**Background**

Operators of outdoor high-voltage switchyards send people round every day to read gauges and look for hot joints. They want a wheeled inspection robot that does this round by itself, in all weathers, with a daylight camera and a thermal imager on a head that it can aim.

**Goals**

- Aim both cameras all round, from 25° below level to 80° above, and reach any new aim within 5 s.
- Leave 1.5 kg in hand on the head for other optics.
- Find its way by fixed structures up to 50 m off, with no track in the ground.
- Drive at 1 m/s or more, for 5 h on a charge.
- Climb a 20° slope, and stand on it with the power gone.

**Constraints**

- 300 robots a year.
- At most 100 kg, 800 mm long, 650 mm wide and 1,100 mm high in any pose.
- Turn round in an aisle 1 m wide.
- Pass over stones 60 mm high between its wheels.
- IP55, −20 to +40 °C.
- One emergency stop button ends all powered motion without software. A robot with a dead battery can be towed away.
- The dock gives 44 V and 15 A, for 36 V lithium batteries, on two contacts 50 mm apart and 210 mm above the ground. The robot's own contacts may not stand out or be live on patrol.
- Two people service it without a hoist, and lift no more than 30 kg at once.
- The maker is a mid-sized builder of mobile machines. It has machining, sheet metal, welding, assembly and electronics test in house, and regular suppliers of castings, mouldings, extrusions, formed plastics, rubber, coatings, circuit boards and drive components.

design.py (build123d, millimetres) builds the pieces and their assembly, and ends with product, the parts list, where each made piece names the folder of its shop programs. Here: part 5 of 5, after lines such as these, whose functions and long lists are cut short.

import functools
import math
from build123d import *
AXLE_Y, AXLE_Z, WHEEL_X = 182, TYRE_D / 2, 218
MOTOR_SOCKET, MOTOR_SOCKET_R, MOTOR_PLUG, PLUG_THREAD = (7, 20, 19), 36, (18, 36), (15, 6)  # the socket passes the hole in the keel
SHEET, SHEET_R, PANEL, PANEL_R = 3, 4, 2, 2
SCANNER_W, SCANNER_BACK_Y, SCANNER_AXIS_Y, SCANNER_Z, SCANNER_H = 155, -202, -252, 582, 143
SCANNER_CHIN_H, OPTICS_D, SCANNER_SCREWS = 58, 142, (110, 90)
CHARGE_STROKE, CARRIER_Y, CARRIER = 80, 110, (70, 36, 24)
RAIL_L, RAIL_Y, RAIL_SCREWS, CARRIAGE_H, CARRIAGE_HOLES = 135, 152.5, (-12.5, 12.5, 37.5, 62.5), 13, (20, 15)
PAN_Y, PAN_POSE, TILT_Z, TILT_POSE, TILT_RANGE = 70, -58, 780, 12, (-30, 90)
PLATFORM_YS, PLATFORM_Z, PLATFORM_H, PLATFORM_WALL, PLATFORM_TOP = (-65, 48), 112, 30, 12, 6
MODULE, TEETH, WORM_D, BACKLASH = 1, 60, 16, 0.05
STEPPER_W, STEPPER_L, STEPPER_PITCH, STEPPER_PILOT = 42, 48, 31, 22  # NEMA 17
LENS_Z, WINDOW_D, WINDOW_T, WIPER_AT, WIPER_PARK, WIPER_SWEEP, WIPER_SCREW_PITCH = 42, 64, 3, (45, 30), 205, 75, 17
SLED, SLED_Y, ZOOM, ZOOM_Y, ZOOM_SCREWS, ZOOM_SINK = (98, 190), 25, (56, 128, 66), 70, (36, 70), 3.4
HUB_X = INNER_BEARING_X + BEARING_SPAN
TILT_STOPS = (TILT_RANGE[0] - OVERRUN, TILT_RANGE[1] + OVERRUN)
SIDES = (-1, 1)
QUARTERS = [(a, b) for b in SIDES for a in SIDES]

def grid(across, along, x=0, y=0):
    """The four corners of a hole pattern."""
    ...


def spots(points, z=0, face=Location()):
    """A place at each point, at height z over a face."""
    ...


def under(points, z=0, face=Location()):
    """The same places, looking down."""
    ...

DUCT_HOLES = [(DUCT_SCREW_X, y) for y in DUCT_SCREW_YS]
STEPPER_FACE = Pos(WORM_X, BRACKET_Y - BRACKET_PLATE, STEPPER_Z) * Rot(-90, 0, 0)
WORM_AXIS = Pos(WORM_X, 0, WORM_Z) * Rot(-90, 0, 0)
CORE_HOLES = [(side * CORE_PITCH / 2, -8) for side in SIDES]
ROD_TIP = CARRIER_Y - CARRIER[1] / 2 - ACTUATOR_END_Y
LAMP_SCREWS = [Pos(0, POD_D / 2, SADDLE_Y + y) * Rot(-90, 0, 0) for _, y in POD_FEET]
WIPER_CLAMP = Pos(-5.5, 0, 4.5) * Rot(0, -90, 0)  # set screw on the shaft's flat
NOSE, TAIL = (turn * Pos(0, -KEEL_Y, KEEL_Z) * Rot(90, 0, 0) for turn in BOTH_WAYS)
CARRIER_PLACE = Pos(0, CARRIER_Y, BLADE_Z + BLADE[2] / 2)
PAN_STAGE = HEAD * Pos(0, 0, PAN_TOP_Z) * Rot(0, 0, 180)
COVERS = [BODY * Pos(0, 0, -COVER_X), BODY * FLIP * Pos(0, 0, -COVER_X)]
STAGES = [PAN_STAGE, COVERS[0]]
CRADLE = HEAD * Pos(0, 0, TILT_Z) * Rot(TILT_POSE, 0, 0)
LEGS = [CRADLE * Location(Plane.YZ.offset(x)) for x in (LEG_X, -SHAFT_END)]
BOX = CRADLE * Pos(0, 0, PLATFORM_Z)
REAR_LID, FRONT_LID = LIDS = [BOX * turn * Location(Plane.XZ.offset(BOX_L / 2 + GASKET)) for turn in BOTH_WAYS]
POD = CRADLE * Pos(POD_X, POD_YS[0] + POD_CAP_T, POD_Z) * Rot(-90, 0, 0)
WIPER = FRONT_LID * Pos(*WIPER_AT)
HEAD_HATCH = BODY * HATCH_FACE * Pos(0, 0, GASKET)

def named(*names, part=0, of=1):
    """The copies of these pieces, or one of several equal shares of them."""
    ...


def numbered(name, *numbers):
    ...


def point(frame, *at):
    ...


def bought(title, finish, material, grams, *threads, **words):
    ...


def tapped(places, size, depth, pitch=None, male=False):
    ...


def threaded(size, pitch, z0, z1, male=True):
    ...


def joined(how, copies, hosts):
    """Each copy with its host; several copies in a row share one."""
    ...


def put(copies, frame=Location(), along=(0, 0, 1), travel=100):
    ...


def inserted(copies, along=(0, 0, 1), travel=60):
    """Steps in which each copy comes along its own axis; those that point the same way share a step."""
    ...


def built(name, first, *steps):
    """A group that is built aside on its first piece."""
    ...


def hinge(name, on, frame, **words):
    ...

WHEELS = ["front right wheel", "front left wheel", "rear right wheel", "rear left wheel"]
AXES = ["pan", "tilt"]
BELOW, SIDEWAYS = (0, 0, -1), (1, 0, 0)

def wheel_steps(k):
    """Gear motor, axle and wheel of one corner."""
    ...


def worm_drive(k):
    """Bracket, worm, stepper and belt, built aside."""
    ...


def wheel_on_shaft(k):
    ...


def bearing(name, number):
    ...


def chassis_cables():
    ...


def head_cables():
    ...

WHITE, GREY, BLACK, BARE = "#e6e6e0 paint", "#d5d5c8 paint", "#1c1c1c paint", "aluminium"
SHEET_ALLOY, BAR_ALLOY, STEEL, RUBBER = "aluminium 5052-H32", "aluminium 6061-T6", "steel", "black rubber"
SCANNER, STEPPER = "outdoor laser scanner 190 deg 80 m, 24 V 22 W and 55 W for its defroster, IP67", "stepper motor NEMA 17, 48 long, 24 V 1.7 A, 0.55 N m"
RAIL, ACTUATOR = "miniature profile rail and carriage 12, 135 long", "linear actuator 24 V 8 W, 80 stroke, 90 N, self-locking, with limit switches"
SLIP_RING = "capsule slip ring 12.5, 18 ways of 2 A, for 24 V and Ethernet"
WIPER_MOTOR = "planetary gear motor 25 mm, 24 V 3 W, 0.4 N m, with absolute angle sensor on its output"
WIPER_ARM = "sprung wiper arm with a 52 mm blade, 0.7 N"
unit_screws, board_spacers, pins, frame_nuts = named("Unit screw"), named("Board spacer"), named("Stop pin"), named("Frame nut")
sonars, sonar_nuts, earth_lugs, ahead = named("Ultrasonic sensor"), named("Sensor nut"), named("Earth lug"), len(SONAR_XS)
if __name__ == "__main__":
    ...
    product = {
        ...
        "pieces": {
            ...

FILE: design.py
            "Motor plug": bought("hybrid motor plug M15 x 1, 15 A, IP67", "black plastic", "PA6", 25, threaded(PLUG_THREAD[0], 1, 1 - PLUG_THREAD[1], 0)),
            "Stepper": bought(STEPPER, "black paint", STEEL, 350, *tapped(spots(grid(STEPPER_PITCH, STEPPER_PITCH)), 3, 4.5)),
            "Stepper shaft": bought(STEPPER, STEEL, STEEL, 10),
            "Encoder ring": bought("magnetic encoder ring 25 x 40 x 7", "dark grey", STEEL, 35),
            "Encoder reader": bought("read head of an absolute magnetic ring encoder, 17 bit, 5 V 0.5 W", "black plastic", "PA6", 15),
            "Slip ring": bought(SLIP_RING, "black plastic", "PA6", 12), "Slip ring rotor": bought(SLIP_RING, "black plastic", "PA6", 6),
            "Rail": bought(RAIL, STEEL, STEEL, 88), "Carriage": bought(RAIL, STEEL, STEEL, 34, *tapped(spots(grid(*CARRIAGE_HOLES), CARRIAGE_H), 3, 4)),
            "Actuator": bought(ACTUATOR, BARE, BARE, 220), "Actuator rod": bought(ACTUATOR, STEEL, STEEL, 50, *tapped([Pos(0, 0, ROD_TIP)], 4, 11)),
            "Wiper motor": bought(WIPER_MOTOR, STEEL, STEEL, 90, *tapped(spots([(0, side * WIPER_SCREW_PITCH / 2) for side in SIDES]), 3, 5)),
            "Wiper shaft": bought(WIPER_MOTOR, STEEL, STEEL, 3), "Wiper blade": bought(WIPER_ARM, RUBBER, "rubber EPDM", 1),
            "Wiper arm": bought(WIPER_ARM, "black paint", "stainless spring steel 301", 4, *tapped([WIPER_CLAMP], 3, 3.5)),

            "Battery": bought("insulated lithium iron phosphate battery 36 V 50 Ah, self-warming for charging down to -25 C, with protection board, "
                              "thermistor and charge gauge on CAN", "blue plastic", "ABS", 17000),
            "Servo driver": bought("servo driver 36 V 10 A, 20 A peak, CAN, with safe torque off, a brake output on its own 24 V supply, and a release input",
                                   "black paint", BARE, 260),
            "Inertial unit": bought("inertial measuring unit 5 V 0.5 W", "orange paint", BARE, 60),
            "Contactor": bought("two-pole DC contactor 100 A with mirror contact, coil 24 V 3 W", "black plastic", "PA6", 190),
            "Safety relay": bought("two-channel safety relay 24 V 2 W, contacts 6 A, with feedback loop", "yellow plastic", "PA6", 190),
            "Release battery": bought("backup battery module 24 V 1.5 Ah, lithium iron phosphate, with its own charger, protection board, thermistor and 2 A fuse",
                                      "dark grey plastic", "ABS", 400),
            "Fuse block": bought("fuse block with negative bar and slow fuses 40 A and 25 A, 58 V", "black plastic", "PA6", 70),
            "Charging diode": bought("twin ideal diode module 60 V 30 A", "black paint", BARE, 30),
            "Computer": bought("fanless computer 24 V 25 W", "dark grey paint", BARE, 950),
            "Ethernet switch": bought("Ethernet switch, 5 ports, 24 V 3 W", "dark grey paint", STEEL, 160),
            "Radio": bought("wireless bridge 5.8 GHz, 24 V 6 W", "light grey paint", BARE, 130),
            "Converter": bought("isolated converter 36 V to 24 V, 240 W, cooled through its base plate", BARE, BARE, 320),
            "Terminal block": bought("RS-485 module with 8 groups of spring terminals, 24 V 3 A, three switched outputs, and a motor bridge with its own supply "
                                     "and angle input", "green plastic", "PA6", 30),
            "Camera switch": bought("miniature Ethernet switch, 3 ports on spring terminals, one with passive PoE, 24 V 1 W", "dark grey plastic", "PA6", 25),
            "Fan": bought("fan 60 x 25, 24 V 2 W, IP55", "black plastic", "PBT", 60),  # one draws in, the other blows out
            "Fan filter": bought("fan filter 60 x 60 with a splash-proof mat", "black plastic", "PA6", 8),
            "Camera fan": bought("fan 40 x 10, 24 V 1 W", "black plastic", "PBT", 15),
            "Ultrasonic sensor": bought("ultrasonic sensor M22, 24 V 0.5 W, IP67", "black plastic", "PBT", 30, threaded(22, 1.5, -14, 0)),
            "Main switch": bought("two-pole battery isolator with key, 48 V 100 A, IP65", "red plastic", "PA6", 90, threaded(22, 1.5, -PANEL, 8)),
            "Brake release": bought("latching key switch 22 mm, one open and one closed contact, 24 V 3 A, IP65", "black plastic", "PA6", 40, threaded(22, 1.5, -12, 0)),
            "Charging socket": bought("panel socket 22 mm, two poles, 60 V 25 A, with cap, IP67", "black plastic", "PA6", 35, threaded(22, 1.5, -12, 0)),
            "Stop button": bought("emergency stop button 22 mm, three closed contacts, 24 V 3 A, IP65", "red plastic", "PA6", 45, threaded(22, 1.5, -16, 0)),
            "Status lamp": bought("signal lamp 22 mm, green LED, 24 V 1 W, IP65", "#22d060 plastic", "PC", 35, threaded(22, 1.5, -14, 0)),
            "Antenna": bought("rod antenna 5.8 GHz 6 dBi with a lockable swivel on an N bulkhead base", "#555553 plastic", "PBT", 70, threaded(16, 1, -16, 0)),
            "Scanner body": bought(SCANNER, "#55585a paint", BARE, 1900, *tapped(under(grid(*SCANNER_SCREWS, y=SCANNER_H / 2), 0, Location(Plane.XZ)), 6, 9)),
            "Scanner front": bought(SCANNER, "#c4c6c4 paint", BARE, 1200), "Scanner optics": bought(SCANNER, "black plastic", "PC", 600),
            "Zoom camera": bought("network block camera, 30x zoom, 1080p, with audio input, 24 V 6 W", "dark grey paint", STEEL, 480,
                                  *tapped(under(grid(*ZOOM_SCREWS)), 3, 6)),
            "Thermal core": bought("network thermal imager 640 x 480 with 25 mm lens, 24 V 3 W", "black paint", BARE, 190, *tapped(under(CORE_HOLES), 3, 8)),
            "Lamp": bought("LED spot lamp 24 V 10 W, IP66", GREY, BARE, 330, *tapped(LAMP_SCREWS, 4, 11)),
            "Microphone": bought("outdoor microphone 24 V 0.3 W, IP65", "dark grey plastic", "ABS", 15),
            "Window": bought("window glass 64 x 3", "clear", "glass", 24), "Germanium window": bought("germanium window 46 x 2", "dark grey", "glass", 18),
            "Window heater": bought("self-adhesive clear film heater 24 V 4 W, with a thermostat at 30 C", "clear", "PET", 1),
        },
        "bodies": {
            "chassis": named("Keel half"),
            **{wheel: named("Axle", "Drive key", "Hub key", "Wheel hub", "Axle washer", "Axle nut", "Inner rim", "Outer rim", "Tyre", "Valve", "Rim bolt",
                            "Rim nut", "Wheel cap", "Wheel bolt", "Wheel bearing inner ring", "Reducer output", part=k, of=4)
               for k, wheel in enumerate(WHEELS)},
            "charger": named("Carriage", "Contact carrier", "Carrier screw", "Rod screw", "Contact blade", "Blade screw", "Blade lug", "Lug screw",
                             "Blade nut", "Actuator rod"),
            "pan": [*named("Pan hub", "Hub screw", "Pan bearing outer ring", "Bearing spacer", "Hub circlip", "Pan seal", "Slip ring rotor", "Slip ring fork",
                           "Encoder reader", "Reader screw", "Worm bracket", "Pan bracket screw", "Tilt bracket screw", "Worm bearing outer ring",
                           "Worm shim", "Worm circlip", "Stepper", "Stepper screw", "Belt", "Head body", "Cover gasket", "Drive cover", "Idle cover",
                           "Dowel", "Cover screw", "Cover shim", "Tilt bearing outer ring", "Tilt seal", "Head board", "Board stud", "Board nut",
                           "Head hatch", "Hatch gasket", "Hatch shim", "Hatch screw", "Foot ring", "Lead clip", "Loop clip screw", "Coil clip screw"),
                    "Clip nut-3", *board_spacers[-4:], *pins[2:]],
            "tilt": [*named("Tilt shaft", "Tilt bearing inner ring", "Leg key", "Cradle leg", "Clamp screw", "Platform", "Leg screw", "Seat screw", "Camera box", "Gland",
                            "Camera sled", "Sled nut", "Camera screw", "Zoom camera", "Zoom screw", "Terminal block", "Terminal stud", "Terminal nut",
                            "Camera fan", "Camera fan screw", "Box gasket", "Lid shim", "Wiper ring", "Camera switch", "Fan standoff", "Vent",
                            "Rear lid", "Front lid", "Lid screw", "Window", "Window heater", "Wiper motor", "Wiper screw", "Microphone", "Microphone screw",
                            "Shield spacer", "Sunshield", "Shield screw", "Saddle", "Saddle screw", "Pod screw", "Lamp screw", "Lamp", "Thermal tube",
                            "Microphone ring", "Germanium window", "Thermal cap", "Cap ring", "Cap screw", "Core spacer", "Thermal core", "Core screw",
                            "Elbow gland", "Shaft grommet"),
                     *named("Worm wheel", "Wheel key", "Encoder ring", "Wheel circlip", part=1, of=2), *pins[:2]],
            **{f"{axis} worm": [*named("Worm", "Worm bearing inner ring", "Worm pulley", part=k, of=2), f"Set screw-{k + 3}"] for k, axis in enumerate(AXES)},
            **{f"{axis} rotor": [*named("Stepper shaft", "Motor pulley", part=k, of=2), f"Set screw-{k + 1}"] for k, axis in enumerate(AXES)},
            "wiper": named("Wiper shaft", "Wiper arm", "Wiper blade", "Arm screw"),
        },
        "joins": [
            ["Keel half-1", "Keel half-2", "weld"], *[[end, half, "weld"] for end in named("Nose plate", "Tail plate") for half in named("Keel half")],
            *[[bar, half, "weld"] for bar in named("Tie bar") for half in named("Keel half")], ["Scanner pedestal-1", "Scanner hood-1", "weld"],
            *joined("weld", named("Keel half", "Nose plate", "Tail plate"), named("Keel rim")), *joined("weld", named("Hood gusset"), named("Scanner hood")),
            *joined("press", named("Keel nut"), named("Keel half")), *joined("press", named("Earth nut"), named("Keel half", "Tail plate")),
            *joined("press", named("Frame stud"), named("Keel rim")), *joined("press", named("Skirt stud"), named("Wing")),
            *joined("press", named("Strap stud", "Earth stud", "Clip stud"), named("Chassis plate")),
            *joined("press", named("Sled nut", "Terminal stud", "Fan standoff"), named("Camera sled")),
            *joined("press", named("Shelf nut"), named("Wing")), *joined("press", named("Driver nut"), named("Wing")),
            *joined("press", named("Tab nut"), named("Sill")), *joined("press", named("Band nut"), named("Front band", "Rear band")),
            *joined("press", named("Buffer stud"), named("Battery strap")), *joined("press", named("Dowel"), named("Head body")),
            *joined("press", named("Board stud"), named("Head hatch")), *joined("press", named("Door insert"), named("Shell")),
            *joined("press", pins[:2], named("Cradle leg")), *joined("press", pins[2:], named("Drive cover", "Idle cover")),
            *joined("clamp", named("Cradle leg"), named("Tilt shaft")),
            *joined("press", named("Wheel bearing inner ring"), named("Axle")), *joined("press", named("Worm bearing inner ring"), named("Worm")),
            *joined("press", named("Pan bearing outer ring", "Pan seal"), named("Pan hub")),
            *joined("press", named("Tilt bearing outer ring"), named("Drive cover", "Idle cover")),
            *joined("press", named("Wheel seal"), named("Bearing housing")), *joined("press", named("Tilt seal"), named("Drive cover", "Idle cover")),
            *joined("press", named("Valve"), named("Inner rim")),  # the stem is part of the tube, whose air holds it in its hole
            *joined("glue", named("Encoder ring"), named("Pan spindle", "Tilt shaft")), *joined("glue", named("Battery pad"), named("Battery strap")),
            *joined("glue", named("Front band", "Rear band", "Wing", "Chassis plate"), named("Wall bead")), *joined("glue", named("Corner bead"), named("Wing")),
            *joined("glue", named("Shaft grommet"), named("Tilt shaft")),
            ["Blade seal-1", "Tail plate-1", "glue"], ["Window-1", "Front lid-1", "glue"], ["Window heater-1", "Window-1", "glue"],
            ["Germanium window-1", "Thermal tube-1", "glue"], ["Shell seal-1", "Sill-1", "glue"],
            # Drive cases and towing eye on the keel, the feet of wings and bands on the chassis plate, the bands' lips and the skirts on the shelves,
            # the sill on these, the spindle in its base, the head's body on its hub, the coil clip's screw and the camera box on its platform are
            # screwed down on a film of flange sealant, and the converter on heat paste; these carry no load and aren't drawn
        ],
        "joints": [
            *[hinge(wheel, "chassis", Pos(0, sy * AXLE_Y, AXLE_Z) * Pos(sx * HUB_X, 0) * Rot(0, 90, 0)) for wheel, (sx, sy) in zip(WHEELS, QUARTERS)],
            hinge("pan", "chassis", PAN_STAGE),
            # The tail of the camera clears antenna and scanner at every angle. Controller and absolute encoder keep it a degree off the stop pins.
            hinge("tilt", "pan", CRADLE * Rot(0, 90, 0), range=[angle - TILT_POSE for angle in TILT_STOPS]),
            *[hinge(f"{axis} worm", "pan", stage * WORM_AXIS) for axis, stage in zip(AXES, STAGES)],
            *[hinge(f"{axis} rotor", "pan", stage * STEPPER_FACE) for axis, stage in zip(AXES, STAGES)],
            hinge("wiper", "tilt", WIPER, range=[-WIPER_SWEEP, 0]),
            {"name": "charger", "type": "slide", "on": "chassis", "moves": "charger", "at": point(CARRIER_PLACE, 0, 0, 0), "axis": [0, 1, 0],
             "range": [0, CHARGE_STROKE]},
        ],
        "stops": [*[{"joint": "charger", "at": at, "between": ["Actuator rod-1", "Actuator-1"]} for at in (0, CHARGE_STROKE)],
                  *[{"joint": "tilt", "at": angle - TILT_POSE, "between": [pins[0], pin]} for angle, pin in zip(TILT_STOPS, pins[2:])]],
        "couples": [
            *[{"follows": f"{axis} worm", "drive": axis, "ratio": TEETH, "between": named("Worm", "Worm wheel", part=k, of=2)} for k, axis in enumerate(AXES)],
            *[{"follows": f"{axis} rotor", "drive": f"{axis} worm", "between": named("Motor pulley", "Worm pulley", part=k, of=2),
               "belt": f"Belt-{k + 1}"} for k, axis in enumerate(AXES)],
        ],
        "rolls": {"along": [0, -1, 0], "wheels": [[wheel, f"Tyre-{k + 1}"] for k, wheel in enumerate(WHEELS)]},
        # Brakes: 0.5 N m x 40 is 20 to 22 N m at a wheel, and the drivers brake no harder. Holding on 20 degrees asks 14 N m of the lower wheels;
        #   going down that slope, the rear ones lift only from 28 N m. The drivers limit thrust to 23 N m too, except for turns on the spot.
        # Head: belt 36:20 and worm 60:1 at 42%; the stepper gives 0.33 N m at the tilt's 540 rpm and 0.2 N m at the pan's 1080 rpm.
        #   The meshes are packed with synthetic worm gear grease for -40 C. The wheel's flanks bear 245 MPa at 13 N m and 300 at the peak, of 425
        #   allowed (ISO 14521); the worm's thrust of 430 and 630 N goes into a bearing that is allowed 1400.
        "drives": [
            *[{"joint": wheel, "by": named("Wheel motor", "Reducer output", part=k, of=4), "rated": 23, "peak": 45, "speed": 450, "brake": True}
              for k, wheel in enumerate(WHEELS)],
            {"joint": "pan", "by": ["Stepper-1", "Stepper shaft-1"], "rated": 8, "peak": 19, "speed": 60},
            {"joint": "tilt", "by": ["Stepper-2", "Stepper shaft-2"], "rated": 13, "peak": 19, "speed": 30},
            {"joint": "wiper", "by": ["Wiper motor-1", "Wiper shaft-1"], "rated": 0.4, "peak": 0.8, "speed": 180},
            {"joint": "charger", "by": ["Actuator-1", "Actuator rod-1"], "rated": 90, "peak": 120, "speed": 30},
        ],
        "tools": [{"on": "Platform-1", "at": point(BOX, 0, PLATFORM_YS[1] + 45, -PLATFORM_H), "payload_kg": 1.5}],  # a reserve for other optics, on top of those drawn
        "order": [
            {"put": ["Keel half-1"]}, *inserted([*named("Keel nut", part=0, of=2), "Earth nut-1"]), put(named("Tie bar"), along=SIDEWAYS),
            built("left half", "Keel half-2", *inserted([*named("Keel nut", part=1, of=2), "Earth nut-2"])), put("@left half", along=SIDEWAYS),
            built("tail", "Tail plate-1", *inserted(["Earth nut-3"])), put("@tail", TAIL), put("Nose plate-1", NOSE),
            built("rim", "Keel rim-1", *inserted(named("Frame stud"), BELOW)), put("@rim"),
            *inserted(numbered("Drain valve", 1, 2), BELOW), *inserted(named("Towing eye", "Drag strap")), *inserted(named("Towing nut", "Earth screw"), travel=30),
            *[{"put": [copy], "path": [[-side * 30, 0, 0], [0, -side * 35, 0], [0, 0, 160]]}
              for copies in (earth_lugs, named("Bond nut")) for side, copy in zip(SIDES, copies)],
            *[step for k in range(4) for step in wheel_steps(k)],

            built("floor", "Chassis plate-1", *inserted(named("Strap stud", "Earth stud", "Clip stud"), BELOW), put(named("Way grommet")),
                  put(named("Post")), *inserted(named("Post screw")), put(named("Rail", "Carriage"), along=BELOW),
                  put(named("Actuator", "Actuator rod"), along=BELOW), *inserted(named("Rail screw")), put("Contact carrier-1", along=BELOW),
                  *inserted(named("Carrier screw", "Rod screw", "Charge clip")), *inserted(numbered("Clip nut", 1, 2))),
            # The rim's studs hold gasket and spacers, and locate floor and wings; each is nutted down before the next comes.
            put(named("Lid gasket")), put(named("Keel shim")), put("@floor"), *inserted(frame_nuts[10:14]),
            *[step for k in range(2) for step in (
                built(f"wing {k + 1}", f"Wing-{k + 1}", *inserted(named("Shelf nut", "Driver nut", part=k, of=2), travel=15),
                      *inserted(named("Skirt stud", "Wing grommet", part=k, of=2), BELOW)),
                put(f"@wing {k + 1}", travel=300), *inserted(frame_nuts[5 - 5 * k:10 - 5 * k], travel=300))],
            built("front", "Front band-1", *inserted(named("Band nut", part=0, of=2)), *inserted(sonars[:ahead]), *inserted(sonar_nuts[:ahead])),
            built("rear", "Rear band-1", *inserted(named("Band nut", part=1, of=2)), *inserted(named("Main switch"), BELOW), *inserted(named("Switch nut")),
                  *inserted([*sonars[ahead:], "Charging socket-1"]), *inserted([*sonar_nuts[ahead:], "Service nut-1"])),
            *[step for k, band in enumerate(("@front", "@rear")) for step in (
                put(band, along=(0, SIDES[k], 0)), *inserted(named("Band screw", part=k, of=2), travel=30))],
            *inserted(named("Skirt")), {"put": named("Corner bead"), "in_place": "poured"},
            built("sill", "Sill-1", *inserted(named("Tab nut"))), put("@sill"), *inserted(named("Shelf screw", "Skirt nut")),
            {"put": named("Wall bead"), "in_place": "poured"},  # only now that the whole hull is tight
            *inserted(named("Fan filter"), travel=40), *inserted(named("Fan"), travel=40), *inserted(named("Fan screw")), *inserted(named("Fan nut"), travel=40),

            # The blades go in through the tail, and are screwed on and wired through the opening in the belly.
            put(named("Contact blade"), TAIL, travel=240), *inserted(named("Blade seal")),
            {"put": named("Blade screw"), "path": [[0, 0, -28], [0, -50, 0], [0, 0, -130]]}, *inserted(named("Blade lug"), travel=160),
            *inserted(named("Lug screw"), travel=160), {"put": named("Blade nut"), "path": [[0, 0, 8], [0, 4, 0], [13, 0, 0], [0, 0, -160]]},
            built("belly", "Belly cover-1", *inserted(["Drain valve-3"], BELOW), put("Belly gasket-1"), put(named("Belly spacer"))),
            put("@belly", along=BELOW, travel=60), *inserted(named("Belly screw")),

            put(earth_lugs[2:6:2]), put(earth_lugs[3:6:2]), put(numbered("Bond nut", 3, 4)),
            put(named("Servo driver", "Inertial unit", "Contactor", "Fuse block", "Charging diode", "Converter", "Safety relay"), travel=300),
            *inserted(unit_screws[:-len(DUCT_HOLES)], travel=300), put("Battery-1", travel=300),
            *[step for k in range(2) for step in (built(f"strap {k + 1}", f"Battery strap-{k + 1}",
                                                        put(named("Buffer stud", part=k, of=2), along=BELOW, travel=20),
                                                        put(named("Battery pad", part=k, of=2), along=BELOW, travel=20),
                                                        put(named("Buffer", part=k, of=2))), put(f"@strap {k + 1}", travel=300))],
            *inserted(frame_nuts[14:], travel=300),
            built("duct", "Air duct-1", put("Duct grommet-1")), put("@duct", travel=300), *inserted(unit_screws[-len(DUCT_HOLES):], travel=300),
            built("tray", "Equipment plate-1", put(named("Computer", "Ethernet switch", "Radio", "Release battery")), *inserted(named("Equipment screw")),
                  put(board_spacers[:-4]), put("Power board-1"), *inserted(named("Power board screw"))),
            put("@tray"), *inserted(named("Tray screw")), put("Shell seal-1", travel=200),

            built("zoom", "Camera sled-1", *inserted(named("Sled nut")), *inserted(named("Terminal stud", "Fan standoff"), BELOW),
                  *inserted(named("Camera fan", "Terminal block", "Camera switch")), *inserted(named("Camera fan screw", "Terminal nut")),
                  put("Zoom camera-1", BOX), *inserted(named("Zoom screw"))),
            built("face", "Front lid-1", put("Window-1", FRONT_LID), put("Window heater-1", FRONT_LID, BELOW), put("Wiper ring-1", FRONT_LID, BELOW),
                  put(named("Wiper motor", "Wiper shaft"), FRONT_LID, BELOW),
                  *inserted(named("Wiper screw")), put(named("Wiper arm", "Wiper blade"), FRONT_LID), *inserted(named("Arm screw"), travel=30)),
            built("camera", "Camera box-1", put("@zoom", BOX, (0, 1, 0), 260), put("Platform-1", BOX, BELOW),
                  *inserted(named("Elbow gland")), *inserted(named("Camera screw", "Vent") + numbered("Gland", 1, 2)), *inserted(named("Seat screw")),
                  *inserted(named("Box gasket")), *inserted(named("Lid shim")), put("Rear lid-1", REAR_LID), put("@face", FRONT_LID),
                  *inserted(named("Lid screw")),
                  *inserted(named("Microphone ring")), *inserted(named("Microphone")), *inserted(named("Microphone screw")),
                  put(named("Shield spacer"), BOX), put("Sunshield-1", BOX), *inserted(named("Shield screw"))),
            built("imager", "Thermal cap-1", put("Cap ring-1", POD), put(named("Core spacer"), POD), put("Thermal core-1", POD),
                  *inserted(named("Core screw") + ["Gland-3"])),
            built("pod", "Thermal tube-1", put("Germanium window-1", POD), put("@imager", POD, BELOW, 160), *inserted(named("Cap screw"))),
            worm_drive(0), worm_drive(1),
            built("shaft", "Tilt shaft-1", *wheel_on_shaft(1), *inserted(named("Shaft grommet"))),
            built("drive side", "Drive cover-1", put(bearing("Tilt", 1), COVERS[0]), put("Tilt seal-1", COVERS[0], BELOW), put("@shaft", COVERS[0]),
                  put("Encoder reader-2", COVERS[0], (0, -1, 0)), *inserted(named("Reader screw", part=1, of=2)), put("@tilt drive", COVERS[0], SIDEWAYS),
                  *inserted(named("Tilt bracket screw")), *inserted(pins[2:4], BELOW)),
            built("hatch", "Head hatch-1", *inserted(named("Board stud"), BELOW), *inserted(board_spacers[-4:]), *inserted(named("Head board")),
                  *inserted(named("Board nut"))),
            *[built(f"leg {k + 1}", f"Cradle leg-{k + 1}", *inserted([pins[k]], BELOW)) for k in range(2)],
            built("idle side", "Idle cover-1", put(bearing("Tilt", 2), COVERS[1]), put("Tilt seal-2", COVERS[1], BELOW), *inserted(pins[4:], BELOW)),
            built("head", "Pan hub-1", put(bearing("Pan", 2), along=BELOW), put(named("Bearing spacer", "Spindle spacer"), along=BELOW),
                  put(bearing("Pan", 1), along=BELOW), put("Hub circlip-1", along=BELOW), put("Pan seal-1", along=BELOW), put("Pan spindle-1", along=BELOW),
                  put("Spindle circlip-1"), *wheel_on_shaft(0),
                  put(named("Slip ring", "Slip ring rotor")), *inserted(named("Slip ring screw")), put("Encoder reader-1", PAN_STAGE, (0, -1, 0)),
                  put("Slip ring fork-1", PAN_STAGE, (0, -1, 0)), put("Foot ring-1"),
                  *inserted(named("Reader screw", part=0, of=2)), put("Head body-1"), *inserted(named("Hub screw")), put("@pan drive", PAN_STAGE, SIDEWAYS),
                  *inserted(named("Pan bracket screw")), put("Head base-1", along=BELOW), *inserted(named("Spindle screw"), travel=120),
                  *inserted(named("Dowel"), BELOW), *inserted(named("Cover gasket"), BELOW), *inserted(named("Cover shim"), BELOW),
                  put("@drive side", COVERS[0], BELOW, 180), put("Lead clip-2", COVERS[1], BELOW), *inserted(named("Coil clip screw")),
                  *inserted(["Clip nut-3"], travel=20), put("@idle side", COVERS[1], BELOW),
                  *inserted(named("Cover screw", "Leg key")), *inserted(named("Hatch gasket")), *inserted(named("Hatch shim")), put("@hatch", HEAD_HATCH),
                  *inserted(named("Hatch screw")), put("@leg 1", LEGS[0]), put("@leg 2", LEGS[1], BELOW),
                  put("@camera", BOX), *inserted(named("Leg screw", "Clamp screw")), put(named("Saddle"), BOX), *inserted(named("Saddle screw")),
                  put("@pod", BOX), put("Lamp-1", BOX), *inserted(named("Pod screw", "Lamp screw"), travel=200),
                  *inserted([*numbered("Gland", 4, 5), "Lead clip-1"]), *inserted(named("Loop clip screw"))),

            built("scanner", "Scanner hood-1", put("Scanner pedestal-1", along=(0, -1, 0)), put(named("Hood gusset"), along=(0, 1, 0)),
                  put(named("Scanner body", "Scanner front", "Scanner optics"), along=(0, -1, 0), travel=160),
                  *inserted(named("Scanner screw"))),
            built("cover", "Shell-1", *inserted(named("Antenna", "Status lamp", "Stop button", "Brake release", "Scanner gland")), *inserted(named("Antenna lug")),
                  *inserted(named("Antenna nut", "Panel nut", "Gland nut", "Door insert")), *inserted(named("Shell bush"), BELOW, 20),
                  *inserted(named("Bush sleeve"))),
            # The scanner's leads are plugged in through the pedestal's open foot, and fed through the glands as it is set down; the glands' caps
            # point inward, and are tightened from under the shell.
            built("top", "Deck-1", put(named("Base gasket", "Shoe gasket", "Collar gasket")), put("@cover", travel=220),
                  put(named("Scanner shoe", "Deck collar")), put("@scanner"),
                  *inserted(named("Shoe screw"), travel=220),
                  put("@head"), *inserted(named("Base screw")), *inserted(earth_lugs[6:7]), *inserted(earth_lugs[7:]), *inserted(named("Bond screw"))),
            put("@top", travel=220), *inserted(named("Deck screw", "Shell screw")),
            *inserted(named("Door gasket")), *inserted(named("Door shim")), *inserted(named("Rear door")), *inserted(named("Door screw")),
        ],
        "show": [{"move": {"roll": 500, "pan": -122}, "seconds": 1.6}, {"move": {"tilt": 50}, "seconds": 1}, {"move": {"wiper": -WIPER_SWEEP}, "seconds": 0.4},
                 {"move": {"wiper": 0}, "seconds": 0.4}, {"move": {"tilt": -20}, "seconds": 1}, {"move": {"pan": -190}, "seconds": 1},
                 {"move": {"roll": 0, "pan": 0, "tilt": 0, "charger": CHARGE_STROKE}, "seconds": 1.6}],
        # 36 V, 40 A: battery, fuse, main switch, contactor, then a cable to each servo driver (6.5 A, 13 A at the peak). All these, and the one
        #   from the main switch to the converter, are flat twins of 2 x 4 mm2 with plus and minus, which the fuse protects.
        #   Each driver feeds its motor, 24 V brake and encoder through one hybrid cable, and takes its orders from the computer over CAN.
        # 44 V, 15 A from the dock's blades or the charging socket: diode, 25 A fuse, battery, and back; leads of 4 mm2. The diodes keep the bare
        #   contacts dead. Under 5 C the battery first warms itself on this current; it reports charge, current and temperature to the computer.
        # 24 V, 10 A: converter to the power board, which fuses computer, switch, radio, scanner (1 A), its defroster (2.3 A), head and the release
        #   battery's charger, reads the seven ultrasonic sensors, and switches fans and status lamp. The converter lives as soon as a charger is
        #   plugged in. The robot backs at 0.1 m/s with its thrust limited to 150 N, and only while the three rear sensors see nothing but the dock.
        # 24 V, 2.6 A, the safe rail, through the safety relay: the contactor's coil, the brake supply and safe torque off of each servo driver, the
        #   charging actuator's bridge, both stepper drivers and the wiper's bridge. Two closed contacts of the stop button are the relay's channels,
        #   and the contactor's mirror contact is its feedback. No brake is fed from a driver's bus, so the button cuts all eight drives and closes
        #   the four brakes without any software, whatever the motors generate; the relay's signal contact tells the computer.
        # 24 V, 1 A from the release battery, through the stop button's third contact and the latching key, to the drivers' release inputs, which go
        #   straight to the brake coils: with battery, fuse or converter dead, the robot can be towed by its eye for over an hour, and the button
        #   still stops it. The key's closed contact lies in a channel of the safety relay, so that it can't drive while released.
        # Slip ring: the head's 24 V (1.2 A) and its motors' safe 24 V (1.1 A) each have a 2 A fuse, two ways out, two ways back and a plug of their
        #   own; RS-485 has two ways, Ethernet four, the frame two, and two are spare. The stator's four plugs, 11 across at most, pass the
        #   spindle's bore one after another and go on the power board; the rotor's three go on the head board.
        # The head board drives both steppers (1.2 A), reads both encoders (5 V), and passes both rails and the bus on through one end of the tilt
        #   shaft to the terminal module. That feeds zoom camera and camera switch, switches lamp, heater and fan, and drives the wiper to the angle
        #   that its sensor reads. The zoom camera feeds and hears the microphone. Ethernet runs from the switch across both boards and through the
        #   shaft's other end to the camera switch, and on to both cameras; the thermal imager takes its 24 V on the spare pairs.
        # Earth: the drag strap ties the keel to the ground. Leads of 4 mm2 bond the keel to the chassis plate, and this to the deck with head and
        #   scanner, to the antenna's base and to the power board's frame net; their seats are masked. There both minus rails bleed to the frame
        #   through 1 megohm and a surge diode. The frame's ways of the slip ring end on a stud of the head board, and the video lead's screen
        #   bonds the camera box to it.
        #   Leads that pass the M12 glands are threaded from their plugged end, and land in spring terminals with ferrules.
        # The leads of the hatch have 100 mm to spare, and those of the top 500, coiled under the deck, so that two people can lift it off and set
        #   it down beside the robot; these loops aren't drawn, and leads to like units are drawn to one plug
        "cables": chassis_cables() + head_cables(),
        "spec": {"grams": 80000, "volts": 36, "ip": 55, "run_hours": 5, "hot": {"Window heater-1": 30}},
    }
